Hand-over after the visit to the can plant

The customer fills shaped cans and loses time laying lids on by hand ahead of the seamer. They need an automatic capping machine: a lid dropper that stands in the line and lays one loose lid on every passing can. It does not close the can.

**Rate and cans**
- 150 cans a minute.
- Cans 52 to 160 mm across and 80 to 260 mm high. The first is obround: 80 across, 106 long, 130 high, necked under the lid.
- Its lids have a curl 2.8 mm high and stack 3.2 mm apart.
- One fitter changes the size with hand tools. A set of parts for each can is accepted.
- Up to 30 kg of cans on the machine and 5 kg of lids in store.

**Line**
- The line runs slat-top chain 82.6 mm wide, its top 802 mm above the floor.
- Their transfer plates bolt to both our ends: two M8 screws on each side of the chain, 121 mm apart across it, 15 mm above and below a level 50 mm under the chain's top.
- Room: 2,800 mm long, 1,050 mm deep with doors shut, 1,800 mm high at the tallest can. At most 450 kg, standing on the floor.

**Surroundings and safety**
- Dry hall, 5 to 40 °C, some dust.
- 380 V three-phase, 4 kW at most.
- Hands kept from moving parts to ISO 13857. The emergency stop and the doors must stop the machine to IEC 60204-1.
- A can that leaves without a lid must be noticed.

We build packaging machinery in small numbers, 30 of these a year, so no moulds or press dies can be made for it.

---

**1. What the rate and the cans ask**

- 150 a minute leaves 0.4 s for each can. The first can is 106 mm long; a pitch of 115 mm under the head gives a 9 mm gap.
- The chain runs a tenth faster than the cans, so that they stay against whatever spaces them: 1.1 × 115 × 150 = 19 m/min.
- From 52 to 160 mm across, the can's side moves 54 mm. From 80 to 260 mm high, the head moves 180 mm.

**2. Spacing the cans: two mirrored screws**

One timing screw against a plain rail would push about 30 mm off the can's middle and twist it away from its lid. Two mirrored screws push evenly and keep it square.

- Each is acetal, 550 long and 100 across on a 75 root. The lead grows from about 106 to 115 mm.
- A line shaft and a counter shaft under the deck are joined by two 61-tooth, module 3 gears, which reverse one of them. A roller chain rises from each to its screw.
- Acetal grows, here about 0.054 mm/K, or 1.9 mm over 35 K. The drive bearing locates the screw and the tail bearing floats 3 mm.

**3. Parting one lid: two worms and two knives**

Three worms on one circle suit round lids. This lid's edge lies 40 mm from its middle at the sides and 53 mm at the ends, so a common circle cannot serve it. Two worms face each other at the flats instead, each 2 mm under the curl.

- The stack waits on a level ledge of each worm. Between two curls there is 3.2 − 2.8 = 0.4 mm. A knife ground to a 0.1 mm edge enters there and carries the stack, while a 5.2 mm groove takes the lowest lid down.
- Worms and knives are 420 stainless, still to be specified as hardened, as they rub on every lid.
- Each worm sits on a 66 mm swing arm with three gears inside. Swinging sets the lid width and leaves the mesh alone.
- A guide under the worms holds the falling lid over the can, and a hinged shoe settles it as the can leaves.

**4. Driving the worms: a servo on the head**

A shaft from the screw drive would have to follow 180 mm of head travel and need a clutch for missing cans. A 750 W servo with a 10:1 gearbox rides on the head and turns both worms by one toothed belt. It gives them one turn only when a sensor has seen a can, and follows an encoder on the counter shaft: 115 / 1024 = 0.11 mm of can travel a pulse.

**5. Carrying the head**

A 25 mm slide is clamped by four M10 bolts to two 40 × 60 posts. A Tr20×4 screw lifts it and holds by its own friction. A bridge on the posts stops it at both ends.

**6. Conveyor driven from the middle**

A geared motor on an end wheel would hang 16 kg at the end of a 750 mm overhang, adding 118 N·m at the deck's edge, and stand outside the cabinet. The return run instead enters the cabinet under the deck and dips to an 11-pocket sprocket, and two rollers wrap the chain half round it.

Three more rollers carry the return run outside the cabinet. Where the chain runs onto each of them it could draw a finger in, so an acetal bar between the roller's hangers fills the wedge, 4 mm under the slats and 2 mm off the roller.

With all 300 N of cans and a third of the 50 kg conveyor on the overhang, the bending is 464 N × 0.375 m = 174 N·m. Two 63 mm channels of 2.5 mm stainless take it at about 19 MPa; 304 yields at 205.

**7. What each drive needs and has**

- Conveyor: (300 + 45 + 300) N × 0.25 friction × 0.068 m = 11 N·m, as the chain rubs on its strips and under the held cans. The 0.55 kW motor and 20:1 reducer give 3.75 × 20 × 0.75 = 56 N·m, up to 29 m/min.
- Screws: holding the cans back takes 75 N × 0.115 / 2π = 1.4 N·m; stopping the two gears in 0.2 s takes about 3 more. The clutch slips at 30 N·m. The 1.5 kW motor and 7.5:1 reducer give about 65 N·m at 189 rpm; 150 are needed.
- Worms: 50 N × 0.2 × 0.032 m = 0.3 N·m of rubbing. The drive is limited to 5 N·m, 10 at peak, to spare the belt. It reaches 300 rpm, just enough for a start and a stop within each 0.4 s turn, which averages 150.
- Head height, by hand: 45 kg × 9.81 × 9 mm × 0.23 = 0.9 N·m, before guide friction.

**8. Cabinet and electrics**

A welded frame of 40 mm tube carries a 12 mm deck. Both geared motors hang under it, behind two doors that share one lock. A tunnel 130 mm long covers the nip where the return run enters. The electrics sit in a side box with a filtered fan; its door opens with a tool only.

The servo cables drop in one conduit, which slides through the deck as the head rises and keeps its slack below. Most other cables run over the cabinet floor.

**9. Making**

- Most sheet and plate is laser-cut, some of it folded; the louvres use standard turret punches. No piece needs its own mould or die.
- Screws, worms, wheels and shafts are turned, and most are milled as well. Only the belt guard, a thin wall round the lid opening, is sintered in nylon.
- The five plates under the deck set gear and sprocket centres. Separately drilled dowel holes would not line up within 0.02 mm, so each plate is screwed to its deck and reamed with it, then numbered.
- Bought: motors, reducers, gearbox, clutch, chains, belt, bearings, rail brackets, hinges and controls.

**10. Assembly and service**

1. Weld and coat the frame; fix the side box.
2. Hang both drives under the deck on the bench, then lower it onto the frame.
3. Fit beam, wheels, rollers with their nip bars, and slat chain.
4. Fit timing screws, roller chains, guards, eye posts and rails.
5. Build column and head on the bench, with the worm pulleys' keyways pointing opposite ways, and mount them.
6. Fit electrics, console, cables and doors.

To change a timing screw, take off the infeed rail beside it, the tail support and one shoulder screw. Roller chain and timing stay.

**11. Check against the brief**

None of the changes named below is in the model yet: it still lacks the hood, the infeed wheel's guard and the bent way in for lids, and its head and conveyor are not yet changed for longer cans.

- 150 a minute: met by conveyor and screws, at 19 of 29 m/min and 150 of 189 rpm. The worms have nothing to spare when they stop after every lid; before release they must run on from can to can, or get an 8:1 gearbox. Laying the lid is to be tested; releasing it with the can about 24 mm short of centre is an estimate.
- Can sizes: the settings are met, with a rail gap of 54 to 162 mm and 180 mm of head travel. Missed for large shaped lids: the opening is 162 mm in diameter, so no lid may measure over 160 mm in any direction. Does the customer have longer cans? They would need a wider head before release, with the belt led round a larger opening, and over about 167 mm long also a conveyor faster than 29 m/min. The roller chains lean at other widths, and their shoes must be set again.
- 30 kg of cans, 5 kg of lids: met, by the beam and conveyor sums above. Each knife bears 25 N; even if only 5 mm of its very edge bore that, the worst place, 0.37 mm in and 0.2 thick, would see 25 × 0.37 × 6 / (5 × 0.2²) = 278 MPa, and soft 420 yields at 345. The rods hold about 150 lids, one minute's run, so someone must keep filling them.
- Size change with hand tools: met. Timing screws, guard fillers, worms and lid guide are swapped.
- Chain height and transfer screws: met on a level floor. The feet do not adjust, so an uneven one needs shims.
- Room: met without the hood; 2,487 long, 936 deep, 1,565 high with the head at its top. An infeed opening 850 mm ahead of the screws makes it about 2,650 long; the hood must stay under 1,800 high.
- Mass: about 390 kg estimated without the hood, to be weighed with it.
- Power: met, even with every drive at full load; 2.8 kW at the shafts / 0.8 + 0.12 = 3.6 kW.
- Temperature and dust: screws and rails have room to grow, and bearings are sealed; the heat in the side box is to be tested, and how long its filters last.
- Hands kept from moving parts: missed. Timing screws and worms run in the open. Before release the machine needs its own interlocked hood over screws and head, with openings for cans and lids at least 850 mm from screws and worms to ISO 13857, within the 60 kg still free. That distance serves openings up to 120 mm; for wider cans and lids the hood also needs a light curtain that lets only them pass. The lids' way in must bend, as straight up from the worms it would end at 1,935 mm with the tallest can; whether lids slide round the bend is to be tested. At the return rollers the need is met: a 4 mm slot must lie at least 2 mm from the nip, and the bars end 15 mm from it. At the infeed wheel it is missed: the chain runs onto it less than 50 mm behind a 12 mm gap, where 100 are asked, so that wedge must be filled too.
- Stop: to be tested. The drives brake in 0.2 s, then lose torque and supply.
- Missing lid: to be tested. The eye and its reflector reach the lids of all cans from 80 to 260 mm high, on two slotted posts on the deck, 459 mm past the head. But the beam lies level with the can's rim, and a loose lid adds at most its curl's 2.8 mm to that, so the eye may take a bare can for a lidded one. If it does, an eye with background suppression must look down into the can's mouth instead. On the rails they would reach only cans 101 to 180 mm high, and only to about 130 for cans over 90 mm wide, where the rails must stay low. The rails' top edges would hide lids less than 87 mm above the chain, so they have a notch 17 mm deep there. Whether lids stay on over the last 930 mm of chain, past the eye, is to be tested.
- A lone can that meets the screws at the wrong moment is squeezed by about 0.5 mm a side, so they run only on a queue.

design.py (build123d, millimetres) builds the pieces and their assembly, and ends with product, the parts list, where each made piece names the folder of its shop programs. Its other words: bodies: what moves as one, the first standing still; joins: how the copies of a body hold; joints: a tree, each at 0 in the pose drawn; stops: copies that meet at the end of a range; couples: gears, screws, belts and cables; cables: drawn only; order: each copy with the way it comes from, and how far; show: about six seconds of the product at work; carries: the load of its use; yearly: how many are made in a year; spec: the ratings, loads, sizes and flows of such a product; drives: what moves each axis; tools: tool points with their payload; tolerances: datums, sizes and fits that matter, by piece. Part 1 of 5:

FILE: design.py
"""Automatic capping machine: an inline lid dropper for shaped cans, 150 a minute.

Cans ride a slat chain toward +x. Two mirrored timing screws space them, and under the head two servo-driven
worms part one lid from the stack for each can. y = 0 is the chain's middle, x = 0 the cabinet's.
"""

import math
from functools import cache

from build123d import *


X, Y, Z = Vector(1, 0, 0), Vector(0, 1, 0), Vector(0, 0, 1)
UP = (Align.CENTER, Align.CENTER, Align.MIN)
DOWN = (Align.CENTER, Align.CENTER, Align.MAX)
CUT = Mode.SUBTRACT
SIDES = (-1, 1)  # front and rear, or left and right

# Standards
PITCH = {4: 0.7, 5: 0.8, 6: 1, 8: 1.25, 10: 1.5, 12: 1.75}
CLEAR = {4: 4.5, 5: 5.5, 6: 6.6, 8: 9, 10: 11, 12: 13.5}
SUNK_HEAD = 2.24  # ISO 10642 head, in diameters
KEYS = {12: (4, 4, 2.5, 1.8), 16: (5, 5, 3, 2.3), 19: (6, 6, 3.5, 2.8), 20: (6, 6, 3.5, 2.8), 24: (8, 7, 4, 3.3), 25: (8, 7, 4, 3.3)}  # DIN 6885: width, height, depth in shaft and hub
BEARINGS = {6001: (12, 17.1, 28, 8), 6004: (20, 27, 42, 12), 6204: (20, 28.6, 47, 14)}  # bore, inner ring, outside, width
UNIT_BOLTS, UNIT_SPIGOT, UNIT_T, UNIT_GRUB = 78, 62, 7, 24  # UCFC204
BUTTON_HOLE = 22.3
LEAD_IN = 0.5
EDGE_BREAK = 0.3  # at 45 degrees, on the cut edges that a hand meets
TIGHT = 0.01  # bearing seats: k5 to m5 on shafts, M6 in housings
SLIP = 0.02  # the play of a spigot or dowel, and as much grip where a dowel is pressed in
CLINCH_HOLE = {4: 5.4, 5: 6.4}  # self-clinching nuts
RIVET_HOLE, RIVET_HEAD, RIVET_L = 9, 12, 13  # countersunk rivet nut M6, as set

# The can that the machine is set for: an obround that runs lengthwise, necked in under a lid of the same outline
CAN_ACROSS, CAN_ALONG, CAN_HIGH = 80, 106, 130
CAN_FLAT = CAN_ALONG - CAN_ACROSS
CURL = 2.8  # the height of a lid's curl; the lids stack 3.2 apart
SIZE_RANGE = ((52 - CAN_ACROSS) / 2, (160 - CAN_ACROSS) / 2)  # each side; timing screws, guard fillers, worms and lid guide are change parts
LIFT = (80 - CAN_HIGH, 260 - CAN_HIGH)

# Cabinet
HALF, FRONT, BACK = 500, -460, 280
SILL, DECK_Z, DECK_T = 40, 730, 12
UNDER = DECK_Z - DECK_T
SHEET = 2
TUBE, TUBE_WALL, TUBE_R = 40, 3, 4
LEG_X = HALF - SHEET - TUBE / 2
LEG_Y = (FRONT + TUBE / 2, BACK - SHEET - TUBE / 2)
FOOT_W, FOOT_L, FOOT_T, FOOT_OUT = 110, 150, 10, 98
LEG_L, LONG_RAIL_L, CROSS_RAIL_L = UNDER - FOOT_T, 2 * LEG_X - TUBE, LEG_Y[1] - LEG_Y[0] - TUBE
LOW_RAIL_Z, MID_RAIL_Z, TOP_RAIL_Z = SILL + TUBE / 2, 570, UNDER - TUBE / 2
PAN_Z = SILL + TUBE
FRAME_SCREW_X, PANEL_SCREW_X = (-400, 0, 400), (-420, -140, 140, 420)
MULLION_W, MULLION_T = 80, 4
CHAIN_WAY, CHAIN_WAY_Z = 48, 696  # half width and floor of the notches for the return run
TUNNEL_L, TUNNEL_W, TUNNEL_T, TUNNEL_EAR = 130, 89, 1.5, 24  # it keeps fingers from the return run's nip, ISO 13857
TUNNEL_SCREWS = [(s * 58, 711) for s in SIDES]  # y, z
DOOR_T, DOOR_DEEP, DOOR_FACE = 1.5, 19, FRONT - 20
DOOR_W, DOOR_H, DOOR_GAP = 483, 658, 6
DOOR_X, DOOR_Z = (DOOR_W + DOOR_GAP) / 2, SILL + DOOR_H / 2
LOUVRE_L, LOUVRE_W, LOUVRE_H = 116, 30, 10
DOOR_LOUVRES = (-14, -10, 10, 45.5)  # the column's middle on the right door, count, pitch
LOCK_X, LOCK_Z, LOCK_CUT = 72, 370, (24, 88)
HINGE_D, HINGE_L, HINGE_Z = 12, 60, (182, 615)
HINGE_PAD = 1  # welding ribs of a hinge's barrel
DOOR_LIP = (15, 120, 18)  # width, length, depth
ACTUATOR_H, SWITCH_GAP = 8, 1

# Side box, which holds the electrics
BOX_X, BOX_BACK, BOX_Z = -825, 140, (80, 620)
GASKET_T, GASKET_GAP, GASKET_W = 3, 2, 10  # foam, squeezed by a third
BOX_RIM = BOX_X + SHEET + GASKET_GAP
BOX_W, BOX_D, BOX_H = -HALF - BOX_RIM, BOX_BACK - FRONT - 2 * SHEET, BOX_Z[1] - BOX_Z[0]
BOX_MID = Vector(-HALF - BOX_W / 2, (FRONT + BOX_BACK) / 2, sum(BOX_Z) / 2)
BOX_LIP = 26
COVER_SCREWS = [(u, s * (BOX_H / 2 - 16)) for u in (-260, 0, 260) for s in SIDES]
BOX_DOOR_W, BOX_DOOR_H = 288, 538
BOX_DOOR_EDGE = BOX_X + 0.3  # it swings just clear of its keepers
BOX_DOOR_X = BOX_DOOR_EDGE + BOX_DOOR_W / 2
BOX_LOUVRES = (17, -13, 8, 43.5)
BOX_HINGE_D, BOX_HINGE_L, BOX_HINGE_Z = 20, 70, (135, 565)
KEEPER_T, KEEPER_Z, KEEPER_SCREW_Y, DOOR_SCREW_Y = 6, (150, 550), (FRONT + 16, FRONT + 36), FRONT - 9
FAN, FAN_W, FAN_T = (-610, 540), 120, 25
FAN_SCREWS = [(a * 52.5, b * 52.5) for a in SIDES for b in SIDES]
FAN_FILTER_BASE, DOOR_FILTER = 3, (140, 360, 8)
PLATE_EARTH, WALL_EARTH, DOOR_EARTH_Z, DECK_EARTH, HEAD_EARTH = (85, 270), (-400, 155), 200, (-190, 100), (-70, -184)
PLATE_W, PLATE_H, PLATE_Y, PLATE_Z, STANDOFF_L = 445, 420, -120, 380, 30
PLATE_X = -HALF - 2 * SHEET - STANDOFF_L  # the face that carries the devices
STANDOFFS = [(PLATE_Y + a * 210, z) for a in SIDES for z in (190, 530)]
GROMMETS, GROMMET_HOLE = [(y, 128) for y in (-270, -200, -130, -60, 10)], 38
DRIVERS = {"Screw inverter": (-250, 90, 170, 145), "Conveyor inverter": (-140, 72, 150, 140), "Servo drive": (-40, 55, 170, 165)}  # y, width, height, depth
DRIVER_Z, DIN_Z, DIN_L = 490, (320, 215), 390
DIN_SCREWS = [(PLATE_Y + s * (DIN_L / 2 - 8), z) for z in DIN_Z for s in SIDES]
DRIVER_SCREWS = [(y, DRIVER_Z + s * (h / 2 + 6)) for y, _, h, _ in DRIVERS.values() for s in SIDES]
ISOLATOR, MAINS = (-740, 480), (-740, 160)  # x, z in the back wall
INLET_SCREWS = [(a * 28, b * 28) for a in SIDES for b in SIDES]  # IEC 60309 inlet

# Console
CONSOLE_X, CONSOLE_Y, CONSOLE_Z = 580, -380, 800
CASE_W, CASE_D, CASE_H, CASE_LIP = 294, 280, 82, 24
LID_W, LID_D, LID_H, LID_SHIFT = 328, 306, 16, 9
LID_Z = CONSOLE_Z + CASE_H + SHEET
LID_SCREWS = [(a * (CASE_W / 2 - 15), b * 122) for a in SIDES for b in SIDES]
SCREEN_X, SCREEN, SCREEN_CUT = -22, (204, 270), (176, 242)
SCREEN_SCREWS = [(a * 70, b * 128) for a in SIDES for b in SIDES]
BUTTON_X, BUTTON_Y = 103, (-85, 10, 70)
BRACKET_Y, BRACKET_T, BRACKET_R, BRACKET_FLANGE = (-415, -330), 5, 7, 42
BRACKET_SCREW_Z, BRACKET_SCREW_X, BRACKET_SCREW_Y = (678, 704), (530, 610), 28
STIFFENER_T, STIFFENER_Y, STIFFENER_Z = 12, (FRONT + TUBE, -284), (666, 716)  # it takes the console's load to the leg
CONSOLE_GLAND, WALL_GLAND = (560, -266), (-266, 690)  # x, y in the case; y, z in the right panel

# Conveyor: slat chain of series 820
CHAIN_Z, SLAT_W, SLAT_T, SLAT_PITCH = 802, 82.6, 4, 38.1
KNUCKLE_D, KNUCKLE_W, PIN_DROP = 13, 42, 7  # the hinge pins lie PIN_DROP under the slats' top
WHEEL_X, WHEEL_Z = (-1100, 1250), 752
WHEEL_W, WHEEL_BORE = 56, 25
WHEEL_PITCH_R = CHAIN_Z - PIN_DROP - WHEEL_Z
STRIP_W, STRIP_T, STRIP_Y = 16, 5, 30.5
BEAM_Y, BEAM_T, BEAM_FLANGE = 45, 2.5, 22.5
BEAM_H, BEAM_L = CHAIN_Z - SLAT_T - STRIP_T - DECK_Z, WHEEL_X[1] - WHEEL_X[0] - 90
BEAM_X, BEAM_Z = sum(WHEEL_X) / 2, DECK_Z + BEAM_H / 2
BEAM_SCREW_Z = (BEAM_Z - 12, BEAM_Z + 12)
STRIP_SCREW_X, STRIP_SLOT = [535 * k for k in range(-2, 3)], 16  # from the beam's middle; the slots allow for 45 K either way
TAKE_UP_T, TAKE_UP_ARM, TAKE_UP_SLOT = 6, 80, 24
RAIL_BRACKET_X, POST_X = (-935, -620, 553, 1110), (190, 437)
ROLLER_X, BEAM_FOOT_X = (-865, -545, 1040), (-435, -100, 320)
TAKE_UP_X = (WHEEL_X[0] + TAKE_UP_ARM, WHEEL_X[1] - TAKE_UP_ARM)
FILLER_X = 121
SPACER_X = (*BEAM_FOOT_X, *TAKE_UP_X, *ROLLER_X, *RAIL_BRACKET_X, FILLER_X)
SPACER_W, SPACER_H = 20, 40
HOUSING_L, HOUSING_H, HOUSING_T = 90, 76, 19
HOUSING_SCREWS, NOSE_SCREW_Z = [(32, -24), (32, 24), (-30, 0)], (-15, 15)
ROLLER_D, ROLLER_PIN_D, HANGER_T = 40, 16, 4
ROLLER_Z = WHEEL_Z - WHEEL_PITCH_R - PIN_DROP - ROLLER_D / 2
NIP_GAPS, NIP_BAR, NIP_SCREW = (2, 4), (38, -14), (31, 8)  # to roller and slats; reach and foot, and screws, from the roller's axis
SPROCKET_X, SPROCKET_Z, POCKETS, SPROCKET_W = 320, 510, 11, 40
SPROCKET_R = SLAT_PITCH / 2 / math.sin(math.pi / POCKETS)
SNUB_D = 80
SNUB_PITCH_R = math.hypot(SNUB_D / 2 + PIN_DROP, SLAT_PITCH / 2)
SNUB_OFF, SNUB_Z = SPROCKET_R + SNUB_PITCH_R, WHEEL_Z - WHEEL_PITCH_R - SNUB_PITCH_R
WALL_T, CHEEK_SCREW_X, CHEEK_DOWEL_X = 15, (-70, 0, 70), (-110, 110)  # the plates that hang under the deck
DOWEL_D = 8
DOWEL_SEAT, DOWEL_HOLE = DOWEL_D - SLIP, DOWEL_D + SLIP
CHEEK_Y = BEAM_Y + WALL_T

# Guide rails
RAIL_Y, RAIL_Z, RAIL_T, RAIL_H = CAN_ACROSS / 2 + 1, 860, 10, 60
RAIL_REBATE = (6, 14)  # the lid of the lowest can passes in it
RAIL_SLOT, RAIL_SLOT_W, RAIL_RECESS = 12, (6, 10), 4  # travel, widths for shank and head, depth for the head; they allow for 50 K either way
BACKING_T, BACKING_H = 8, 40
BACKING_Y = RAIL_Y + RAIL_T + BACKING_T
LID_EYE_X, INFEED_EYE_X = 320, (-780, -680)
RUNS = {"Infeed": ((-1162, -498), RAIL_BRACKET_X[:2], (-1120, -830, -540), INFEED_EYE_X),
        "Outfeed": ((144, 1325), (*RAIL_BRACKET_X[2:], *POST_X), (240, 600, 950, 1305), ())}  # ends, rods, screws, sensors
ROD_D, CLAMP_Y, CLAMP_W = 12, 140, 34
ROD_COLLAR, ROD_L = CLAMP_Y - CLAMP_W / 2 - SIZE_RANGE[1] - BACKING_Y, CLAMP_Y + CLAMP_W / 2 - SIZE_RANGE[0] - BACKING_Y
RAIL_BRACKET_T, KNOB_STUD, RAIL_LIFT = 10, 20, (-1, 50)
POST_W, POST_T, POST_R, POST_TOP, POST_FOOT = 40, 6, 8, 960, 70
BLOCK_T, BLOCK_L, BLOCK_SCREW = 15, 62, 34  # the clamp on a post
POST_Y = CLAMP_Y - CLAMP_W / 2 + BLOCK_T + POST_T
POST_SCREWS = (36, 56)  # from the post's outer face
EYE_T, EYE_SCREW, EYE_REACH = 4, 11, (44, 72)
EYE_NOTCH = (20, 13)  # width, and floor from the rail's middle: the eye sees the lids of the lowest cans through it

# Timing screws
SCREW_X, SCREW_L, SCREW_Z, SCREW_D = -472, 550, 842, 100
ROOT_R, POCKET_R = 37.5, 48
SCREW_Y = RAIL_Y + ROOT_R
SCREW_TAPER = ((76.5, LEAD_IN), (78.5, 60), (SCREW_D, 160))  # diameter, place: the flight grows out of the root, slowly until the can has found its pocket
SCREW_LEAD, LEAD_GAIN = 115, 3  # the lead starts at a can's length, grows by LEAD_GAIN a turn up to the head, and then stays
PLUG_D, PLUG_L, PIN_AT, CROSS_PIN, COLLAR = 25, 70, 40, 8, 4
JOURNAL_SCREW_R, JOURNAL_SCREW_HOLES = 28, (8.2, 14)  # one shoulder screw drives and clocks a timing screw
SHOULDER_L, SHOULDER_SEAT = 20, 8.05  # ISO 7379, 8 x 20
SHOULDER_R = JOURNAL_SCREW_R + 0.2 - SHOULDER_L  # it seats in the journal, with its head clear of the acetal
END_FLOAT = 3  # the tail bearing slides in its seat as the acetal grows, 0.054 a kelvin
NIPPLE_AT, NIPPLE_THREAD = 9, 8  # from a tail support's inner face; DIN 71412 A, M6
SUPPORT_T, SUPPORT_W, SUPPORT_FOOT_W, SUPPORT_TOP = 20, 64, 54, 48
SUPPORT_X = (SCREW_X - COLLAR, SCREW_X + SCREW_L + COLLAR)  # inner faces
THRUST_RIM = SUPPORT_T - BEARINGS[6204][3]  # the drive support's shoulder, which takes the cans' thrust
JOURNAL_D, JOURNAL_GROOVE = BEARINGS[6204][0] + TIGHT, (19, 1.3)  # DIN 471, 20 x 1.2
RETAINER_R, RETAINER_ANGLES, RETAINER_T = 27.5, (60, 240), 1  # two washers ISO 7093 M4 lap the drive bearing's outer ring
BASE_T, CARRIER_W, CARRIER_T = 12, 40, 20
BASE_Z = DECK_Z + BASE_T
EAR_X, EAR_Y, SUPPORT_SCREW = (-200, 20), 143, 11
CARRIER_RANGE = (-5, SIZE_RANGE[1])  # the screws for cans under 70 have a thicker root
CARRIER_HOLES = [(x - s * 50, 0) for x, s in zip(SUPPORT_X, SIDES)]  # they hold it on the mill
BASE_X = (-247, 146)
BASE_SCREWS = {-1: [(-228, -130), (-139, -300), (122, -218), (-60, -70)], 1: [(-228, 130), (122, 195), (-60, 70)]}
GUARD_X, GUARD_T, GUARD_TOP, GUARD_LIP, GUARD_SCREW = 141.5, 1.5, 33, 36, 22
FILLER_W, FILLER_T = 36, SCREW_Y - SUPPORT_FOOT_W / 2 - BEAM_Y - 0.5
CHAIN_WINDOW_Y = 138

# Screw drive
GEAR_M, GEAR_N, GEAR_W, GEAR_X = 3, 61, 20, 60  # reversing gears
LINE_Y = GEAR_M * GEAR_N / 2
TEETH, LINKS, LINK, ROLLER = 15, 84, 9.525, 6.35  # chain 06B
CHAIN_X, CHAIN_R = 114, LINK / 2 / math.sin(math.pi / TEETH)
TOOTH_W, SPROCKET_L, SPROCKET_GRUB, LINK_H = 5.3, 25, 12.5, 8.2
SPROCKET_KEY_X = CHAIN_X + (SPROCKET_L - TOOTH_W) / 2
CENTRES = 327  # the chain reaches over the carriers' whole range, and the shoe takes up what is left
LINE_Z, LINE_TURN = SCREW_Z - CENTRES, (0.5 - math.hypot(CENTRES, SCREW_Y - LINE_Y) / LINK) % 1 * 360 / TEETH
LINE_X, WALL_X, REDUCER_X = (-49, 196), (27, 145), -110
WALL_SCREW_Y, WALL_DOWEL_Y = (80, 140), (97, 123)
CLUTCH_X, CLUTCH_L, CLUTCH_KEY = -50, 70, 18
SHOE_D, SHOE_BORE, SHOE_Y, SHOE_Z = 40, 18, 118, 590
SHOE_SLOT_Y, SHOE_TRAVEL = 120, 36
INDEX_R, INDEX_D = 64, 25  # the hole is over twice the sensor's diameter
ENCODER_D, ENCODER_L, ENCODER_GRUB = 60, 28, 33  # on the counter shaft's free end; its set screw bears in the spare keyseat
TETHER_R, TETHER_T, TETHER_SPACER = 64, 1, 30  # the arm that keeps the encoder's case from turning
REDUCER_W, REDUCER_A, REDUCER_NECK, REDUCER_BOLTS, REDUCER_SPIGOT = 100, 63, 107, 95, 80  # size 63
REDUCER_NOSE = 3  # spigot and hollow shaft stand out of the mounting face
STUB_COLLAR_D = 30
FLANGE_D, FLANGE_T, FLANGE_BOLTS, FLANGE_SPIGOT = 200, 12, 165, 130  # IEC flange FF165
MOTORS = {90: (174, 283, 134, 24, 50), 80: (156, 245, 122, 19, 40)}  # diameter, length, height of the terminal box, shaft and its length

# Column
HEAD_X = -139
COLUMN_W, SLIDE_Y, SLIDE_T, SLIDE_FOOT = 150, -275, 25, 830
COLUMN_FOOT = (206, 116, 20)
COLUMN_FOOT_Y, COLUMN_Z = -269, BASE_Z + COLUMN_FOOT[2]
FOOT_BOLTS = [(s * 89, y) for s in SIDES for y in (-302, -238)]
COLUMN_POST, COLUMN_POST_X = (40, 60), 55
COLUMN_POST_Y = SLIDE_Y + COLUMN_POST[1] / 2
COLUMN_SCREWS = [(a * COLUMN_POST_X, COLUMN_POST_Y + b * 15) for a in SIDES for b in SIDES]
CLAMP_BOLT_Z, NUT_SCREW_Z, HEAD_SCREW_X = (988, 1042), (850, 903), (-30, 0, 30)
HEAD_Z, HEAD_T, HEAD_W, HEAD_Y = 1118, 28, 190, (-315, 142)
HEAD_TOP = HEAD_Z + HEAD_T
BRIDGE_T = 12
BRIDGE_Z, BRIDGE_SCREW_Y = HEAD_Z + LIFT[0] - BRIDGE_T, -230  # the bridge stops the head both ways
JACK_Y, NUT_D, NUT_L = -240, 32, 40
JACK_LEAD, CROSS_RANGE = 4, 6
NUT_BLOCK = (69.6, 58, BRIDGE_Z - LIFT[1] - SLIDE_FOOT - 6)
ADJUSTER, ADJUSTER_Y, ADJUSTER_SCREW = (70, 25, 40), -378, 24

# Separator
SERVO_Y, GEARBOX_H, GEARBOX_BOLTS, GEARBOX_SPIGOT = -172, 98, 80, 60
SERVO_W, SERVO_L, SERVO_BOLTS, SERVO_SPIGOT, SERVO_FLANGE = 80, 150, 90, 70, 8
OPENING, ROOF, FLOOR_T = 162, 6, 10
NOTCH_ANGLES, NOTCH_W, NOTCH_R = (36, 144, 216, 324), 14, 86.5  # for the rods round the largest lid
BELT_GUARD_T, BELT_GUARD_PLAY = 2, 0.3
FLOOR_Z = HEAD_Z - FLOOR_T
FLOOR_SCREWS, FLOOR_BOLTS = [(s * 49, -195) for s in SIDES], [(-84, -177), (-82, 128), (82, -128), (82, 128)]
ARM_M, ARM_N, ARM_GEAR_W, ARM_GEAR_HUB = 1.5, 22, 10, 4
ARM_L = 2 * ARM_M * ARM_N
ARM_R, ARM_T, ARM_LID_T, ARM_POCKET = 22, 26, 3, 15
ARM_Z = FLOOR_Z - ARM_LID_T - ARM_T
ARM_GEAR_Z = ARM_Z + BEARINGS[6001][3] + ARM_GEAR_HUB
ARM_LID_SCREWS = [(ARM_L / 4, -16.5), (2 * ARM_L / 3, 30)]
SWING = math.degrees(math.asin((SIZE_RANGE[1] - SIZE_RANGE[0]) / 2 / ARM_L))
ARM_SET = -math.degrees(math.asin(sum(SIZE_RANGE) / 2 / ARM_L))  # from the middle of the swing, for this lid
LOCK_R, LOCK_ANGLE = 46, 70
WORM_D, WORM_H, WORM_HUB, WORM_LEAD = 64, 12, 22, 17
GROOVE_W, GROOVE_DEEP = 5.2, 3  # a curl lies in the groove over 41 degrees, in which the groove climbs 1.9
LEDGE_Z, LEDGE_ARC = WORM_H - CURL - 0.15, 100  # the stack waits on a level ledge, with the gap over its lowest curl at the knife's height
KNIFE_ANGLE = 360 * LEDGE_Z / WORM_LEAD  # the knife begins where the ledge runs into the groove
KNIFE_T, KNIFE_EDGE, KNIFE_BEVEL, KNIFE_RELIEF = 1, 0.1, 15, 3.5
WORM_RECESS = (19, 5.5)  # for the end screw
TRIM_D, TRIM_R, TRIM_DEEP, TRIM_ANGLES = 6, 31.9, 1, (8, -4)  # the groove's floor is cut off where it lets the lid go
RIM_Z = CHAIN_Z + CAN_HIGH
WORM_Z = RIM_Z + 11
QUILL_Z, QUILL_D, QUILL_SEAT = WORM_Z + WORM_H + WORM_HUB + 3, 38, 34
QUILL_FLANGE, QUILL_FLANGE_T, QUILL_BOLTS = 56, 6, 47
PIVOT_Y = (CAN_ACROSS + sum(SIZE_RANGE) + WORM_D) / 2 - 2  # each worm reaches 2 under the lid's curl
PIVOTS = [(ARM_L, -PIVOT_Y, 180), (-ARM_L, PIVOT_Y, 0)]  # x, y, the way the arm points
PULLEY_N, BELT_PITCH, BELT_W, PULLEY_L, IDLER_D = 24, 5, 15, 21, 32  # HTD 5M
PULLEY_R, BELT_BACK, BELT_LAND, BELT_TOOTH = PULLEY_N * BELT_PITCH / 2 / math.pi, 1.17, 0.57, 2.5
BELT_IDLERS = [(36, -118.5), (70.5, 81.4), (-70.5, -139.5)]  # on the belt's back; whole teeth from worm to worm; the tensioner, in the slack run
TENSION_SLOT, TENSION_EDGE, STRAP_W, STRAP_T = 10, -186, 16, 5
PULLEY_WINDOW, PULLEY_COVER_T, PULLEY_COVER_SCREW = 56, 6, 35
FLAG_T, FLAG_R, HOME_R, HOME_GAP = 3, 26.5, 20, 1
CABLE_WAY = (76, -196)
GUIDE_L, GUIDE_LIP, GUIDE_BOSS, GUIDE_RELIEF = 172, 4, (25, 30), 12
GUIDE_Z = (-2, 7, 10.5, 26)  # from the can's rim: the lips' edge, the plate's faces, the bosses' top
WORM_ROOM_L, WORM_ROOM_DEEP = 50, 1  # the guide's top is relieved under the worms
CAN_EYE_X = -74
PRESSER_T, PRESSER_SOLE, PRESSER_SLOT_X = 12, 1.5, 56.5
PRESSER_PIN_D, PRESSER_PIN_X, PRESSER_PIN_Z, PRESSER_PLAY = 4, (67, 80), 20, 4  # the pivot and the stop
MAGAZINE_D, MAGAZINE_X, MAGAZINE_Z = 12, 42, (RIM_Z + GUIDE_Z[2], 1435)
MAGAZINE_Y = math.sqrt(((CAN_ACROSS + MAGAZINE_D + 1) / 2) ** 2 - (MAGAZINE_X - CAN_FLAT / 2) ** 2)
MAGAZINE = [Vector(a * MAGAZINE_X, b * MAGAZINE_Y) for a in SIDES for b in SIDES]
ROD_FOOT_W, ROD_FOOT_T, ROD_FOOT_SLOT = 22, 10, (21, 66)
THUMB_X, THUMB_Y = (60, 76), 73  # the outer holes are for lids over 125
STACK_EYE_Y, STACK_EYE_H, STACK_SCREW_Y = 100, 42, 124
CONDUIT_D, CONDUIT, CONDUIT_CLIP = 25, (-308, -307), (-80, -270)  # its bore is 20
CONDUIT_MOUTH, CABLE_TIE = (-97, -267, 55, (0.55, 0.15, 0.8)), (-45, -254, 84, (1, 0.25, 0.45))  # x, y, z over the head plate, and the way the cables run
SENSOR_GLANDS = [(-450, 200), (400, 200)]


# ---------------------------------------------------------------- features that many pieces share

def on(origin, z=Z, x=None):
    """The place at origin whose axes point along z and x."""
    return Plane(origin, x_dir=x or (Y if abs(z.X) > 0.9 else X), z_dir=z).location


def radial(r, angle):
    return Vector(r, 0).rotate(Axis.Z, angle)


def bolt_circle(d):
    return [radial(d / 2, 45 + 90 * k) for k in range(4)]


def half_section(*points):
    """Half the section of a turned piece, from (radius, z) corners."""
    return Face(Wire.make_polygon([(r, 0, z) for r, z in points]))


def stepped(start, *steps, bore=0):
    """Half the section of a shaft or sleeve, from (diameter, length) steps, with a lead-in at each end."""
    corners, z, c = [], start, LEAD_IN
    for d, length in steps:
        corners += [(d / 2, z), (d / 2, z + length)]
        z += length
    first, last, r = corners[0][0], corners[-1][0], bore / 2
    inside = [(r + c, z), (r, z - c), (r, start + c), (r + c, start)] if bore else [(0, z), (0, start)]
    return half_section((first - c, start), (first, start + c), *corners[1:-1], (last, z - c), (last - c, z), *inside)


def rod(d, z0, z1, mode=Mode.ADD):
    with Locations((0, 0, z0)):
        Cylinder(d / 2, z1 - z0, align=UP, mode=mode)


def block(xs, ys, zs, mode=Mode.ADD):
    with Locations((sum(xs) / 2, sum(ys) / 2, sum(zs) / 2)):
        Box(abs(xs[1] - xs[0]), abs(ys[1] - ys[0]), abs(zs[1] - zs[0]), mode=mode)


def window(xs, ys, r=0, mode=CUT):
    with Locations((sum(xs) / 2, sum(ys) / 2)):
        size = abs(xs[1] - xs[0]), abs(ys[1] - ys[0])
        RectangleRounded(*size, r, mode=mode) if r else Rectangle(*size, mode=mode)


def outline(*corners, r=0, mode=Mode.ADD):
    """A polygon with rounded corners."""
    face = Face(Wire.make_polygon(corners))
    add(face.fillet_2d(r, face.vertices()) if r else face, mode=mode)


def both_sides(*half):
    """The corners of an outline that is symmetric about its y axis."""
    return [*half, *[(-x, y) for x, y in reversed(half)]]


def circles(d, spots, mode=CUT):
    with Locations(*spots):
        Circle(d / 2, mode=mode)


def slots(d, travel, spots, angle=0, mode=CUT):
    with Locations(*spots):
        SlotCenterToCenter(travel, d, rotation=angle, mode=mode)


def at_height(z, spots):
    return [Pos(*tuple(p)[:2], z) for p in spots]


def drilled(d, depth, places):
    with Locations(*places):
        Cylinder(d / 2, depth, align=DOWN, mode=CUT)


def tapped(d, depth, places):
    """Blind threads, with the core hole three pitches deeper."""
    r, deep = (d - PITCH[d]) / 2, depth + 3 * PITCH[d]
    with Locations(*places):
        add(Solid.revolve(half_section((0, 0), (d / 2, 0), (d / 2, -depth), (r, -depth), (r, -deep), (0, -deep - 0.6 * r)), 360, Axis.Z), mode=CUT)


def countersunk(d, depth, places):
    r, head = CLEAR[d] / 2, SUNK_HEAD * d / 2
    with Locations(*places):
        add(Solid.revolve(half_section((0, 0), (head, 0), (r, r - head), (r, -depth), (0, -depth)), 360, Axis.Z), mode=CUT)


def seat(d, depth, places):
    """A bored seat with its lead-in."""
    with Locations(*places):
        add(Solid.revolve(half_section((0, 0), (d / 2 + LEAD_IN, 0), (d / 2, -LEAD_IN), (d / 2, -depth), (0, -depth)), 360, Axis.Z), mode=CUT)


def rivet_nut_holes(places):
    r, head = RIVET_HOLE / 2, RIVET_HEAD / 2
    with Locations(*places):
        add(Solid.revolve(half_section((0, 0), (head, 0), (r, r - head), (r, -TUBE_WALL), (0, -TUBE_WALL)), 360, Axis.Z), mode=CUT)


def bearing_seat(number, places, deeper=0):
    _, _, outside, width = BEARINGS[number]
    seat(outside - TIGHT, width + deeper, places)


def keyseat(d, z, length):
    """A DIN 6885 seat in a shaft along z, open toward +x."""
    width, _, depth, _ = KEYS[d]
    with BuildSketch(Plane((d / 2 - depth, 0, z), x_dir=Z, z_dir=X)) as slot:
        SlotOverall(length, width)
    extrude(slot.sketch, amount=depth, mode=CUT)


def keyway(d, z0, z1):
    """A DIN 6885 keyway in a hub, toward +x."""
    width, _, _, depth = KEYS[d]
    block((0, d / 2 + depth), (-width / 2, width / 2), (z0, z1), CUT)


def fitted_key(d, z0, z1):
    """The key that comes in the shaft of a bought unit."""
    width, height, depth, _ = KEYS[d]
    block((0, d / 2 - depth + height), (-width / 2, width / 2), (z0, z1))


def hexagon(across, z0, z1, mode=Mode.ADD):
    with BuildSketch(Plane.XY.offset(z0)) as flats:
        RegularPolygon(across / 2, 6, major_radius=False)
    extrude(flats.sketch, amount=z1 - z0, mode=mode)


def flange(a, b, t, height, r=None, lip=0, way=1):
    """A square bend on the edge a to b of a sheet that lies on z = 0 to its left; way is 1 for up. A lip returns over the sheet."""
    a, b, r = Vector(a), Vector(b), r or t
    along, big = (b - a).normalized(), r + t
    out = along.cross(Z)
    with BuildSketch(Plane(a + Z * (t if way < 0 else 0), x_dir=out, z_dir=out.cross(Z * way))) as profile:
        with BuildLine():
            Line((0, t), (0, 0))
            RadiusArc((0, 0), (big, big), -big)
            RadiusArc((0, t), (r, big), -r)
            if lip:
                Line((big, big), (big, height - big))
                RadiusArc((big, height - big), (0, height), -big)
                Polyline((0, height), (big - lip, height), (big - lip, height - t), (0, height - t))
                RadiusArc((r, height - big), (0, height - t), -r)
                Line((r, height - big), (r, big))
            else:
                Polyline((big, big), (big, height), (r, height), (r, big))
        make_face()
    extrude(profile.sketch, amount=(b - a).length, dir=along)


def pan_edges(w, h, t):
    """The flat floor of a pan w by h outside; gives its edges: bottom, right, top, left."""
    x, y = w / 2 - 2 * t, h / 2 - 2 * t
    Box(2 * x, 2 * y, t, align=UP)
    corners = [(-x, -y), (x, -y), (x, y), (-x, y)]
    return list(zip(corners, corners[1:] + corners[:1]))


def backlash(module):
    return 0.08 * module


def tooth_gaps(module, teeth, width):
    """Cuts involute teeth of 20 degrees into a blank, with a tooth on +x."""
    pitch_r, pressure = module * teeth / 2, math.radians(20)
    base, tip, root = pitch_r * math.cos(pressure), pitch_r + module, pitch_r - 1.25 * module

    def half_tooth(r):
        roll = math.acos(min(base / r, 1))
        return math.degrees((math.pi * module / 2 - backlash(module)) / (2 * pitch_r) + math.tan(pressure) - pressure - math.tan(roll) + roll)

    low = max(base, root)
    left, right = [[radial(r, s * (180 / teeth - half_tooth(r))) for r in (root, low, (low + tip) / 2, tip + 0.2)] for s in SIDES]
    with BuildSketch(mode=Mode.PRIVATE) as gap:
        with BuildLine():
            for flank in (left, right):
                ThreePointArc(*flank[1:])
                if low > root:
                    Line(*flank[:2])
            Line(left[0], right[0])
            Line(left[-1], right[-1])
        make_face()
    with BuildSketch() as gaps:
        with PolarLocations(0, teeth, 180 / teeth):
            add(gap.sketch)
    extrude(gaps.sketch, amount=width, dir=Z, mode=CUT)


def stations(wheels, pitch, links=True, first=0):
    """Points and headings, a pitch apart, of a chain or belt that runs anticlockwise round wheels (x, y, pitch radius).

    A negative radius bears on the loop's outside. The points start so many pitches past where the loop meets the first wheel.
    """
    centres, radii, count = [Vector(x, y) for x, y, _ in wheels], [w[2] for w in wheels], len(wheels)
    spans = [centres[(k + 1) % count] - centres[k] for k in range(count)]
    rises = [radii[(k + 1) % count] - radii[k] for k in range(count)]
    headings = [math.degrees(math.atan2(s.Y, s.X) - math.asin(rise / s.length)) for s, rise in zip(spans, rises)]
    legs = []
    for k, r in enumerate(radii):
        step = math.degrees(2 * math.asin(pitch / 2 / r) if links else pitch / r)
        turn = (headings[k] - headings[k - 1]) % math.copysign(360, r)
        legs += [(turn / step, k, headings[k - 1], step, 0), (math.sqrt(spans[k].length ** 2 - rises[k] ** 2) / pitch, k, headings[k], 0, pitch)]
    total, out = sum(leg[0] for leg in legs), []
    for i in range(round(total)):
        s = (first + i * total / round(total)) % total
        for length, k, heading, step, run in legs:
            if s <= length:
                out.append((centres[k] + radial(radii[k], heading + s * step - 90) + radial(s * run, heading), heading + s * step))
                break
            s -= length
    return out


def link_places(pins):
    return [Location((p + q) / 2, (0, 0, math.degrees(math.atan2(q.Y - p.Y, q.X - p.X)))) for p, q in zip(pins, pins[1:] + pins[:1])]


# ---------------------------------------------------------------- cabinet

def square_tube(length):
    with BuildSketch() as section:
        RectangleRounded(TUBE, TUBE, TUBE_R)
        RectangleRounded(TUBE - 2 * TUBE_WALL, TUBE - 2 * TUBE_WALL, TUBE_R - TUBE_WALL, mode=CUT)
    extrude(section.sketch, amount=length / 2, both=True)


def make_leg():
    with BuildPart() as leg:
        square_tube(LEG_L)
        drilled(5.5, TUBE_WALL, [on((TUBE / 2, 0, 0), X)])  # vent for welding
    return leg.part


def make_cross_rail():
    with BuildPart() as rail:
        square_tube(CROSS_RAIL_L)
        drilled(5.5, TUBE_WALL, [on((TUBE / 2, 0, 0), X)])  # vent for welding
    return rail.part


def make_bottom_rail():
    with BuildPart() as rail:
        square_tube(LONG_RAIL_L)
        rivet_nut_holes([on((TUBE / 2, 0, x), X) for x in PANEL_SCREW_X])  # in the front rails they only vent the welds
    return rail.part


def make_top_rail():
    with BuildPart() as rail:
        add(make_bottom_rail())
        rivet_nut_holes([on((0, TUBE / 2, x), Y) for x in FRAME_SCREW_X])
    return rail.part


def make_foot():
    with BuildPart() as foot:
        with BuildSketch():
            window((-FOOT_W / 2, FOOT_W / 2), (0, FOOT_L), 4, Mode.ADD)
            circles(18, [(0, 55)])  # M16 floor anchor
        extrude(amount=FOOT_T)
    return foot.part


def make_floor_pan():
    x, y = LEG_X - TUBE / 2 - 1, (LEG_Y[0] + TUBE / 2 + 1, LEG_Y[1] - TUBE / 2 - 1)
    with BuildPart() as pan:
        with BuildSketch():
            outline(*both_sides((x, FRONT), (x, y[0]), (LEG_X, y[0]), (LEG_X, y[1]), (x, y[1]), (x, LEG_Y[1])))
        extrude(amount=SHEET)
    return pan.part


DOOR_SWITCHES = [(-22, 560), (22, 560)]  # x, z on the mullion
SWITCH_SCREW = 20


def make_mullion():
    with BuildPart() as bar:
        with BuildSketch():
            window((-MULLION_W / 2, MULLION_W / 2), (PAN_Z + SHEET, UNDER - TUBE), mode=Mode.ADD)
            circles(4, [(x, z + s * SWITCH_SCREW) for x, z in DOOR_SWITCHES for s in SIDES])
        extrude(amount=MULLION_T)
    return bar.part


def side_panel_blank():
    window((FRONT, BACK), (SILL, UNDER), mode=Mode.ADD)
    window((-CHAIN_WAY, CHAIN_WAY), (CHAIN_WAY_Z, DECK_Z), 5)


def make_left_panel():
    with BuildPart() as panel:
        with BuildSketch():
            side_panel_blank()
            circles(CLEAR[8], STANDOFFS)
            circles(GROMMET_HOLE, GROMMETS)
            circles(CLEAR[5], [WALL_EARTH])
        extrude(amount=SHEET)
    return panel.part


BRACKET_SCREWS = [(y + BRACKET_SCREW_Y, z) for y in BRACKET_Y for z in BRACKET_SCREW_Z]


def make_console_stiffener():
    with BuildPart() as bar:
        with BuildSketch():
            window(STIFFENER_Y, STIFFENER_Z, 2, Mode.ADD)
            circles(8, BRACKET_SCREWS)
        extrude(amount=STIFFENER_T)
    return bar.part


def make_right_panel():
    with BuildPart() as panel:
        with BuildSketch():
            side_panel_blank()
            circles(CLEAR[8] + 0.5, BRACKET_SCREWS)
            circles(20.5, [WALL_GLAND])
            circles(CLEAR[5], TUNNEL_SCREWS)
        extrude(amount=SHEET)
    return panel.part


def make_nip_tunnel():
    bend, high = 2 * TUNNEL_T, DECK_Z - CHAIN_WAY_Z - 1
    y, ear_w = TUNNEL_W / 2 - bend, high - 2 * bend
    with BuildPart() as ear:
        flange((-ear_w / 2, 0), (ear_w / 2, 0), TUNNEL_T, TUNNEL_EAR)
    with BuildPart() as tunnel:
        block((bend, TUNNEL_L), (-y, y), (0, TUNNEL_T))
        flange((bend, -y), (TUNNEL_L, -y), TUNNEL_T, high)
        flange((TUNNEL_L, y), (bend, y), TUNNEL_T, high)
        with Locations(*[on((bend, s * (y + TUNNEL_T), high - ear_w / 2), Y * s, Z * s) for s in SIDES]):
            add(ear.part)
        drilled(CLEAR[5] + 1, TUNNEL_T, [on((TUNNEL_T, u, z - CHAIN_WAY_Z), X) for u, z in TUNNEL_SCREWS])
    return tunnel.part


REAR_SCREWS = [(x, z) for x in PANEL_SCREW_X for z in (LOW_RAIL_Z, TOP_RAIL_Z)]


def make_rear_panel():
    with BuildPart() as panel:
        with BuildSketch():
            window((3 - HALF, HALF - 3), (SILL, UNDER - 1), 3, Mode.ADD)
            circles(7, REAR_SCREWS)
        extrude(amount=SHEET)
    return panel.part


FRAME_SCREWS = [(x, y) for x in FRAME_SCREW_X for y in LEG_Y]
WALL_SCREWS = [(x + WALL_T / 2, s * y) for x in WALL_X for s in SIDES for y in WALL_SCREW_Y] + [(REDUCER_X + WALL_T / 2, -y) for y in WALL_SCREW_Y]
WALL_SCREWS += [(SPROCKET_X + x, s * (BEAM_Y + WALL_T / 2)) for s in SIDES for x in CHEEK_SCREW_X]
WALL_DOWELS = [(x + WALL_T / 2, s * WALL_DOWEL_Y[1]) for x in WALL_X for s in SIDES] + [(REDUCER_X + WALL_T / 2, -y) for y in WALL_DOWEL_Y]
WALL_DOWELS += [(SPROCKET_X + x, s * (BEAM_Y + WALL_T / 2)) for s in SIDES for x in CHEEK_DOWEL_X]
POST_FOOT_SCREWS = [(x, s * (POST_Y - y)) for s in SIDES for x in (*POST_X, LID_EYE_X) for y in POST_SCREWS]
ADJUSTER_SCREWS = [(HEAD_X + s * ADJUSTER_SCREW, ADJUSTER_Y) for s in SIDES]


def chain_window(side, inner):
    window((CHAIN_X - 13, CHAIN_X + 13), (side * inner, side * CHAIN_WINDOW_Y), 6)


def make_deck():
    with BuildPart() as deck:
        with BuildSketch():
            window((-HALF, HALF), (FRONT, BACK), 3, Mode.ADD)
            for s in SIDES:
                chain_window(s, BEAM_Y + 2)
            circles(8, [*[(x, 0) for x in BEAM_FOOT_X], *BASE_SCREWS[-1], *BASE_SCREWS[1], *POST_FOOT_SCREWS, *ADJUSTER_SCREWS])
            circles(5, [DECK_EARTH])
            circles(DOWEL_HOLE, WALL_DOWELS)
            circles(32.5, [CONDUIT])  # M32 x 1.5 bush
            circles(20, SENSOR_GLANDS)  # M20 x 1.5 glands
        extrude(amount=DECK_T)
        countersunk(6, DECK_T, at_height(DECK_T, FRAME_SCREWS))
        countersunk(8, DECK_T, at_height(DECK_T, WALL_SCREWS))
    return deck.part


def louvre_spots(x, y, count, pitch):
    return [(x, y + (k - (count - 1) / 2) * pitch) for k in range(count)]


def door(w, h, louvres, switch, deep=DOOR_DEEP):
    with BuildPart(mode=Mode.PRIVATE) as hood:
        with BuildSketch(Plane.YZ):
            outline((-LOUVRE_W / 2, 0), (LOUVRE_W / 2, 0), (-LOUVRE_W / 2, LOUVRE_H))
        extrude(amount=LOUVRE_L, both=True)
        with BuildSketch(Plane.XZ):
            outline(*both_sides((LOUVRE_L / 2, 0), (LOUVRE_L / 2 - LOUVRE_H, LOUVRE_H)))
        extrude(amount=LOUVRE_W, both=True, mode=Mode.INTERSECT)
    for a, b in pan_edges(w, h, DOOR_T):
        flange(a, b, DOOR_T, deep, way=-1)
    with Locations(*at_height(DOOR_T, louvres)):
        add(hood.part)
    with Locations(*louvres):
        add(hood.part, mode=CUT)
    drilled(4, DOOR_T, at_height(DOOR_T, [switch + Y * (s * SWITCH_SCREW) for s in SIDES]))  # flush studs for the switch's actuator


RIGHT_LOUVRES = louvre_spots(*DOOR_LOUVRES)
LEFT_LOUVRES = [(-x, y) for x, y in RIGHT_LOUVRES]
LOCK_SPOT = (LOCK_X - DOOR_X, LOCK_Z - DOOR_Z)


def make_left_door():
    with BuildPart() as leaf:
        door(DOOR_W, DOOR_H, LEFT_LOUVRES, Vector(DOOR_SWITCHES[0]) - (-DOOR_X, DOOR_Z))
    return leaf.part


def make_door_lip():
    """It is welded to the left door's edge and lies behind the right door's, so that one lock holds both."""
    (w, length, deep), bend = DOOR_LIP, 2 * SHEET
    with BuildPart() as lip:
        block((bend, w), (-length / 2, length / 2), (0, SHEET))
        flange((bend, length / 2), (bend, -length / 2), SHEET, deep)
    return lip.part


def make_right_door():
    with BuildPart() as leaf:
        door(DOOR_W, DOOR_H, RIGHT_LOUVRES, Vector(DOOR_SWITCHES[1]) - (DOOR_X, DOOR_Z))
        with Locations(LOCK_SPOT):
            Box(*LOCK_CUT, DOOR_T, align=UP, mode=CUT)
    return leaf.part


def make_box_door():
    with BuildPart() as leaf:
        door(BOX_DOOR_W, BOX_DOOR_H, louvre_spots(*BOX_LOUVRES), Vector(BOX_SWITCH) - (BOX_DOOR_X, BOX_MID.Z), FRONT - DOOR_FACE - GASKET_GAP)
        deep = DOOR_FACE + DOOR_T - DOOR_SCREW_Y
        drilled(CLINCH_HOLE[5], DOOR_T, [on((-BOX_DOOR_W / 2, z - BOX_MID.Z, deep), -X) for z in KEEPER_Z])
        drilled(CLEAR[5], DOOR_T, [on((BOX_DOOR_W / 2, DOOR_EARTH_Z - BOX_MID.Z, deep), X)])
    return leaf.part


def in_box(spots):
    """(y, z) on the side box's wall, as seen from inside the box."""
    return [(BOX_MID.Y - y, z - BOX_MID.Z) for y, z in spots]


def make_box_shell():
    x, y = BOX_D / 2, BOX_H / 2 - 2 * SHEET
    with BuildPart() as shell:
        with BuildSketch():
            Rectangle(2 * x, 2 * y)
            circles(CLEAR[8], in_box(STANDOFFS))
            circles(GROMMET_HOLE, in_box(GROMMETS))
            circles(CLEAR[5], in_box([WALL_EARTH]))
        extrude(amount=SHEET)
        for s in SIDES:
            flange((s * x, s * y), (-s * x, s * y), SHEET, BOX_W, lip=BOX_LIP)
        drilled(CLINCH_HOLE[5], SHEET, at_height(BOX_W, COVER_SCREWS))
    return shell.part


BOX_SWITCH = (-803, 350)


def make_box_front():
    with BuildPart() as frame:
        with BuildSketch():
            window((BOX_RIM, -HALF), BOX_Z, 2 * SHEET, Mode.ADD)
            window((BOX_X + 42, -HALF - 55), (BOX_Z[0] + 25, BOX_Z[1] - 25), 10)
            circles(CLINCH_HOLE[4], [(BOX_SWITCH[0], BOX_SWITCH[1] + s * SWITCH_SCREW) for s in SIDES])
        extrude(amount=SHEET)
    return frame.part


def make_box_back():
    with BuildPart() as wall:
        with BuildSketch():
            window((BOX_RIM, -HALF), BOX_Z, 2 * SHEET, Mode.ADD)
            circles(BUTTON_HOLE, [ISOLATOR])
            circles(45, [MAINS])
            circles(CLINCH_HOLE[4], [Vector(MAINS) + p for p in INLET_SCREWS])
            with Locations(FAN):  # the fan blows filtered air in here, and it leaves by the door's louvres
                circles(CLEAR[4], FAN_SCREWS)
                for z in range(-49, 50, 7):
                    slots(4, 2 * math.sqrt(55 ** 2 - z ** 2), [(0, z)])  # too narrow for a fingertip
        extrude(amount=SHEET)
    return wall.part


def make_door_keeper():
    with BuildPart() as keeper:
        with BuildSketch():
            window((DOOR_FACE + 2, KEEPER_SCREW_Y[1] + 10), (-26, 26), 6, Mode.ADD)
            circles(CLEAR[4], [(y, 0) for y in KEEPER_SCREW_Y])
            circles(CLEAR[6], [(DOOR_SCREW_Y, 0)])
        extrude(amount=KEEPER_T)
    return keeper.part


def make_box_cover():
    with BuildPart() as cover:
        with BuildSketch():
            RectangleRounded(BOX_BACK - FRONT, BOX_H - 2, 3)
            circles(CLEAR[5] + 1, COVER_SCREWS)
            circles(CLINCH_HOLE[4], in_box([(y, z) for y in KEEPER_SCREW_Y for z in KEEPER_Z]))
        extrude(amount=SHEET)
    return cover.part


def make_cover_gasket():
    with BuildPart() as gasket:
        with BuildSketch():
            RectangleRounded(BOX_BACK - FRONT, BOX_H - 2, 3)
            RectangleRounded(BOX_BACK - FRONT - 2 * GASKET_W, BOX_H - 2 * BOX_LIP, 3, mode=CUT)
            circles(CLEAR[5] + 1, COVER_SCREWS)
        extrude(amount=GASKET_T)
    return gasket.part


def make_door_gasket():
    w = 2 * (BOX_DOOR_X - BOX_X)
    with BuildPart() as gasket:
        with BuildSketch():
            RectangleRounded(w, BOX_H, 2)
            RectangleRounded(w - 2 * GASKET_W, BOX_H - 2 * GASKET_W, 3, mode=CUT)
        extrude(amount=GASKET_T)
    return gasket.part


def make_back_plate():
    with BuildPart() as plate:
        with BuildSketch():
            with Locations(*in_box([(PLATE_Y, PLATE_Z)])):
                RectangleRounded(PLATE_W, PLATE_H, 5)
            circles(CLEAR[8], in_box(STANDOFFS))
            circles(CLINCH_HOLE[4], in_box([*DIN_SCREWS, *DRIVER_SCREWS]))
            circles(CLEAR[5], in_box([PLATE_EARTH]))
        extrude(amount=SHEET)
    return plate.part


def make_console_bracket():
    bend = BRACKET_T + BRACKET_R
    x, top = HALF + bend, CONSOLE_Z - bend
    with BuildPart() as bracket:
        with BuildSketch() as web:
            outline((x, 664), (588, 646), (630, top), (x + 6, top), (x + 6, UNDER - 1), (x, UNDER - 1))
            fillet(web.vertices().sort_by(Axis.Y)[0], 25)
        extrude(amount=BRACKET_T)
        flange((x, UNDER - 1), (x, 664), BRACKET_T, BRACKET_FLANGE, BRACKET_R, way=-1)
        flange((630, top), (x + 6, top), BRACKET_T, BRACKET_FLANGE, BRACKET_R, way=-1)
        drilled(CLEAR[8], BRACKET_T, [on((HALF, z, BRACKET_T - BRACKET_SCREW_Y), -X) for z in BRACKET_SCREW_Z])
        drilled(5, BRACKET_T, [on((u, CONSOLE_Z, BRACKET_T - BRACKET_SCREW_Y), Y) for u in BRACKET_SCREW_X])
    return bracket.part


CASE_SCREWS = [(x, y + BRACKET_SCREW_Y) for x in BRACKET_SCREW_X for y in BRACKET_Y]

def make_console_case():
    with BuildPart() as case:
        for k, (a, b) in enumerate(pan_edges(CASE_W, CASE_D, SHEET)):
            flange(a, b, SHEET, CASE_H, lip=CASE_LIP * (k % 2))
        drilled(CLEAR[5] + 1, SHEET, at_height(SHEET, [(x - CONSOLE_X, y - CONSOLE_Y) for x, y in CASE_SCREWS]))
        drilled(20.5, SHEET, [Pos(CONSOLE_GLAND[0] - CONSOLE_X, CONSOLE_GLAND[1] - CONSOLE_Y, SHEET)])
        drilled(CLINCH_HOLE[5], SHEET, at_height(CASE_H, LID_SCREWS))
    return case.part


def make_console_lid():
    with BuildPart() as lid:
        for a, b in pan_edges(LID_W, LID_D, SHEET):
            flange(a, b, SHEET, LID_H, way=-1)
        with BuildSketch(Pos(-LID_SHIFT, 0)):
            with Locations((SCREEN_X, 0)):
                Rectangle(*SCREEN_CUT)
                circles(CLEAR[4], SCREEN_SCREWS, Mode.ADD)
            circles(BUTTON_HOLE, [(BUTTON_X, y) for y in BUTTON_Y], Mode.ADD)
            circles(CLEAR[5] + 1, LID_SCREWS, Mode.ADD)
        extrude(amount=SHEET, mode=CUT)
    return lid.part


# ---------------------------------------------------------------- conveyor

def make_beam_channel():
    x, y = BEAM_L / 2, BEAM_H / 2 - 2 * BEAM_T
    with BuildPart() as channel:
        with BuildSketch():
            Rectangle(2 * x, 2 * y)
            circles(CLEAR[8], [(u - BEAM_X, z - BEAM_Z) for u in SPACER_X for z in BEAM_SCREW_Z])
        extrude(amount=BEAM_T)
        for s in SIDES:
            flange((s * x, s * y), (-s * x, s * y), BEAM_T, BEAM_FLANGE)
        with BuildSketch(Plane.XZ) as slotted:  # the wear strip grows with warmth; only its middle nut is tight
            slots(CLEAR[4], STRIP_SLOT, [(u, BEAM_Y - STRIP_Y) for u in STRIP_SCREW_X], mode=Mode.ADD)
        extrude(slotted.sketch, amount=BEAM_H, both=True, mode=CUT)
    return channel.part


def make_beam_spacer():
    half = BEAM_Y - BEAM_T
    with BuildPart() as spacer:
        Box(SPACER_W, SPACER_H, 2 * half)
        tapped(8, 18, [on((0, z - BEAM_Z, s * half), Z * s) for z in BEAM_SCREW_Z for s in SIDES])
        drilled(CLEAR[8], SPACER_H, [on((0, SPACER_H / 2, 0), Y)])
    return spacer.part


def make_wear_strip():
    with BuildPart() as strip:
        Box(STRIP_W, STRIP_T, BEAM_L)
        countersunk(4, STRIP_T - 0.5, [on((0, STRIP_T / 2 - 0.5, x), Y) for x in STRIP_SCREW_X])
        with Locations(*[on((0, STRIP_T / 2, x), Y) for x in STRIP_SCREW_X]):
            Cone(2 * SUNK_HEAD, 2 * SUNK_HEAD + 0.5, 0.5, align=DOWN, mode=CUT)  # the heads lie below the running face
    return strip.part


def make_take_up_plate():
    with BuildPart() as plate:
        with BuildSketch():
            window((3 - HOUSING_L / 2, TAKE_UP_ARM + 28), (4 - HOUSING_H / 2, HOUSING_H / 2), 12, Mode.ADD)
            circles(34, [(0, 0)])
            circles(6, HOUSING_SCREWS)
            slots(CLEAR[8], TAKE_UP_SLOT, [(TAKE_UP_ARM, z - WHEEL_Z) for z in BEAM_SCREW_Z])
        extrude(amount=TAKE_UP_T / 2, both=True)
    return plate.part


def make_end_housing():
    with BuildPart() as housing:
        with BuildSketch() as plan:
            Rectangle(HOUSING_L, HOUSING_H)
            fillet(plan.vertices().group_by(Axis.X)[0], 16)
            fillet(plan.vertices().group_by(Axis.X)[-1], 3)
            circles(CLEAR[6], HOUSING_SCREWS)
        extrude(amount=-HOUSING_T)
        bearing_seat(6004, [Pos()])
        drilled(34, BEARINGS[6004][3] + 3, [Pos()])
        tapped(8, 14, [on((-HOUSING_L / 2, z, -HOUSING_T / 2), -X) for z in NOSE_SCREW_Z])  # for the line's transfer plate
    return housing.part


def make_end_wheel():
    tread = 2 * WHEEL_PITCH_R - KNUCKLE_D
    with BuildPart() as wheel:
        revolve(stepped(-WHEEL_W / 2, (tread + 7, 6), (tread, WHEEL_W - 12), (tread + 7, 6), bore=WHEEL_BORE))
    return wheel.part


def make_end_shaft():
    bore, _, _, width = BEARINGS[6004]
    half = BEAM_Y + TAKE_UP_T
    free = half - WHEEL_W / 2
    with BuildPart() as shaft:
        revolve(stepped(-half - width, (bore + TIGHT, width), (24, free), (WHEEL_BORE + 0.08, WHEEL_W), (26.5, free), (bore + TIGHT, width)))  # the wheel is pressed onto a knurl
    return shaft.part


def make_roller_hanger():
    with BuildPart() as hanger:
        with BuildSketch() as plan:
            window((-11, 11), (0, BEAM_Z - ROLLER_Z), mode=Mode.ADD)
            Circle(21)
            with Locations((0, BEAM_Z - ROLLER_Z)):
                SlotCenterToCenter(24, 34, rotation=90)
            fillet(plan.vertices().filter_by(lambda v: abs(abs(v.X) - 11) < 0.01), 6)
            window((0, NIP_BAR[0] + 2), (NIP_BAR[1] - 2, ROLLER_D / 2 + 6), 3, Mode.ADD)  # it holds the nip bar and shuts the wedge's side
            circles(CLEAR[5], [(NIP_SCREW[0], s * NIP_SCREW[1]) for s in SIDES])
            circles(CLEAR[8], [(0, z - ROLLER_Z) for z in (ROLLER_Z, *BEAM_SCREW_Z)])
        extrude(amount=HANGER_T / 2, both=True)
    return hanger.part


def make_nip_bar():
    """It fills the wedge in which the chain runs onto a return roller, about the roller's axis."""
    (roller_gap, slat_gap), (reach, foot), (x, y) = NIP_GAPS, NIP_BAR, NIP_SCREW
    top = ROLLER_D / 2 - slat_gap
    with BuildPart() as bar:
        with BuildSketch():
            outline((10, foot), (reach, foot), (reach, top - 4), (reach - 4, top), (10, top))
            circles(ROLLER_D + 2 * roller_gap, [(0, 0)])
        extrude(amount=BEAM_Y, both=True)
        tapped(5, 14, [on((x, a * y, s * BEAM_Y), Z * s) for s in SIDES for a in SIDES])
    return bar.part


def make_return_roller():
    with BuildPart() as roller:
        revolve(stepped(0.5 - BEAM_Y, (ROLLER_D, 2 * BEAM_Y - 1), bore=ROLLER_PIN_D))
    return roller.part


def make_snub_roller():
    with BuildPart() as roller:
        revolve(stepped(0.5 - BEAM_Y, (SNUB_D, 2 * BEAM_Y - 1), bore=ROLLER_PIN_D))
    return roller.part


def make_roller_pin():
    with BuildPart() as pin:
        revolve(stepped(-BEAM_Y, (ROLLER_PIN_D - 0.15, 2 * BEAM_Y)))
        tapped(8, 18, [on((0, 0, s * BEAM_Y), Z * s) for s in SIDES])
    return pin.part


def hanging_plate(corners, screws, dowels):
    """A plate whose milled top edge is screwed and dowelled to the deck; the dowel holes are reamed through both."""
    top = max(y for _, y in corners)
    with BuildSketch() as plan:
        outline(*corners)
        fillet(plan.vertices().filter_by(lambda v: v.Y < top - 1), 8)
    extrude(plan.sketch, amount=WALL_T)
    tapped(8, 16, [on((x, top, WALL_T / 2), Y) for x in screws])
    drilled(DOWEL_SEAT, 16, [on((x, top, WALL_T / 2), Y) for x in dowels])


SNUB_HOLES = [(s * SNUB_OFF, SNUB_Z - SPROCKET_Z) for s in SIDES]


def cheek_blank():
    """A side of the centre drive, about the sprocket's axis."""
    hanging_plate(both_sides((62, -62), (62, 30), (140, SNUB_Z - SPROCKET_Z - 20), (140, UNDER - SPROCKET_Z)), CHEEK_SCREW_X, CHEEK_DOWEL_X)
    drilled(CLEAR[8], WALL_T, at_height(WALL_T, SNUB_HOLES))


def reducer_holes():
    seat(REDUCER_SPIGOT, WALL_T, [on((0, 0, 0), -Z)])
    drilled(CLEAR[8], WALL_T, at_height(WALL_T, bolt_circle(REDUCER_BOLTS)))


def unit_screw_holes(x):
    drilled(10, WALL_T, at_height(WALL_T, [p + X * x for p in bolt_circle(UNIT_BOLTS)]))


def make_front_cheek():
    with BuildPart() as cheek:
        cheek_blank()
        reducer_holes()
    return cheek.part


def make_rear_cheek():
    with BuildPart() as cheek:
        cheek_blank()
        drilled(UNIT_SPIGOT + 2, WALL_T, [Pos(0, 0, WALL_T)])  # this unit takes its place from the shaft, which the reducer locates
        unit_screw_holes(0)
    return cheek.part


SPROCKET_KEYS = [(-CHEEK_Y - REDUCER_W / 2, 50), (10, 50)]


def make_sprocket_shaft():
    start = -CHEEK_Y - REDUCER_W
    with BuildPart() as shaft:
        revolve(stepped(start, (25, 44 - start), (20, 52)))
        for y, length in SPROCKET_KEYS:
            keyseat(25, y, length)
    return shaft.part


SPROCKET_HUB, SPROCKET_HUB_L, POCKET_D = 60, 20, KNUCKLE_D + 0.4


def sprocket_blank():
    with BuildPart() as blank:
        revolve(stepped(-SPROCKET_W / 2, (133, SPROCKET_W), (SPROCKET_HUB, SPROCKET_HUB_L), bore=25))
    return blank.part


def make_chain_sprocket():
    with BuildPart() as sprocket:
        add(sprocket_blank())
        with PolarLocations(SPROCKET_R, POCKETS, 180):
            Cylinder(POCKET_D / 2, SPROCKET_W, mode=CUT)
        keyway(25, -SPROCKET_W, SPROCKET_W + SPROCKET_HUB_L)
        drilled(8, SPROCKET_HUB / 2, [on((0, SPROCKET_HUB / 2, (SPROCKET_W + SPROCKET_HUB_L) / 2), Y)])
    return sprocket.part
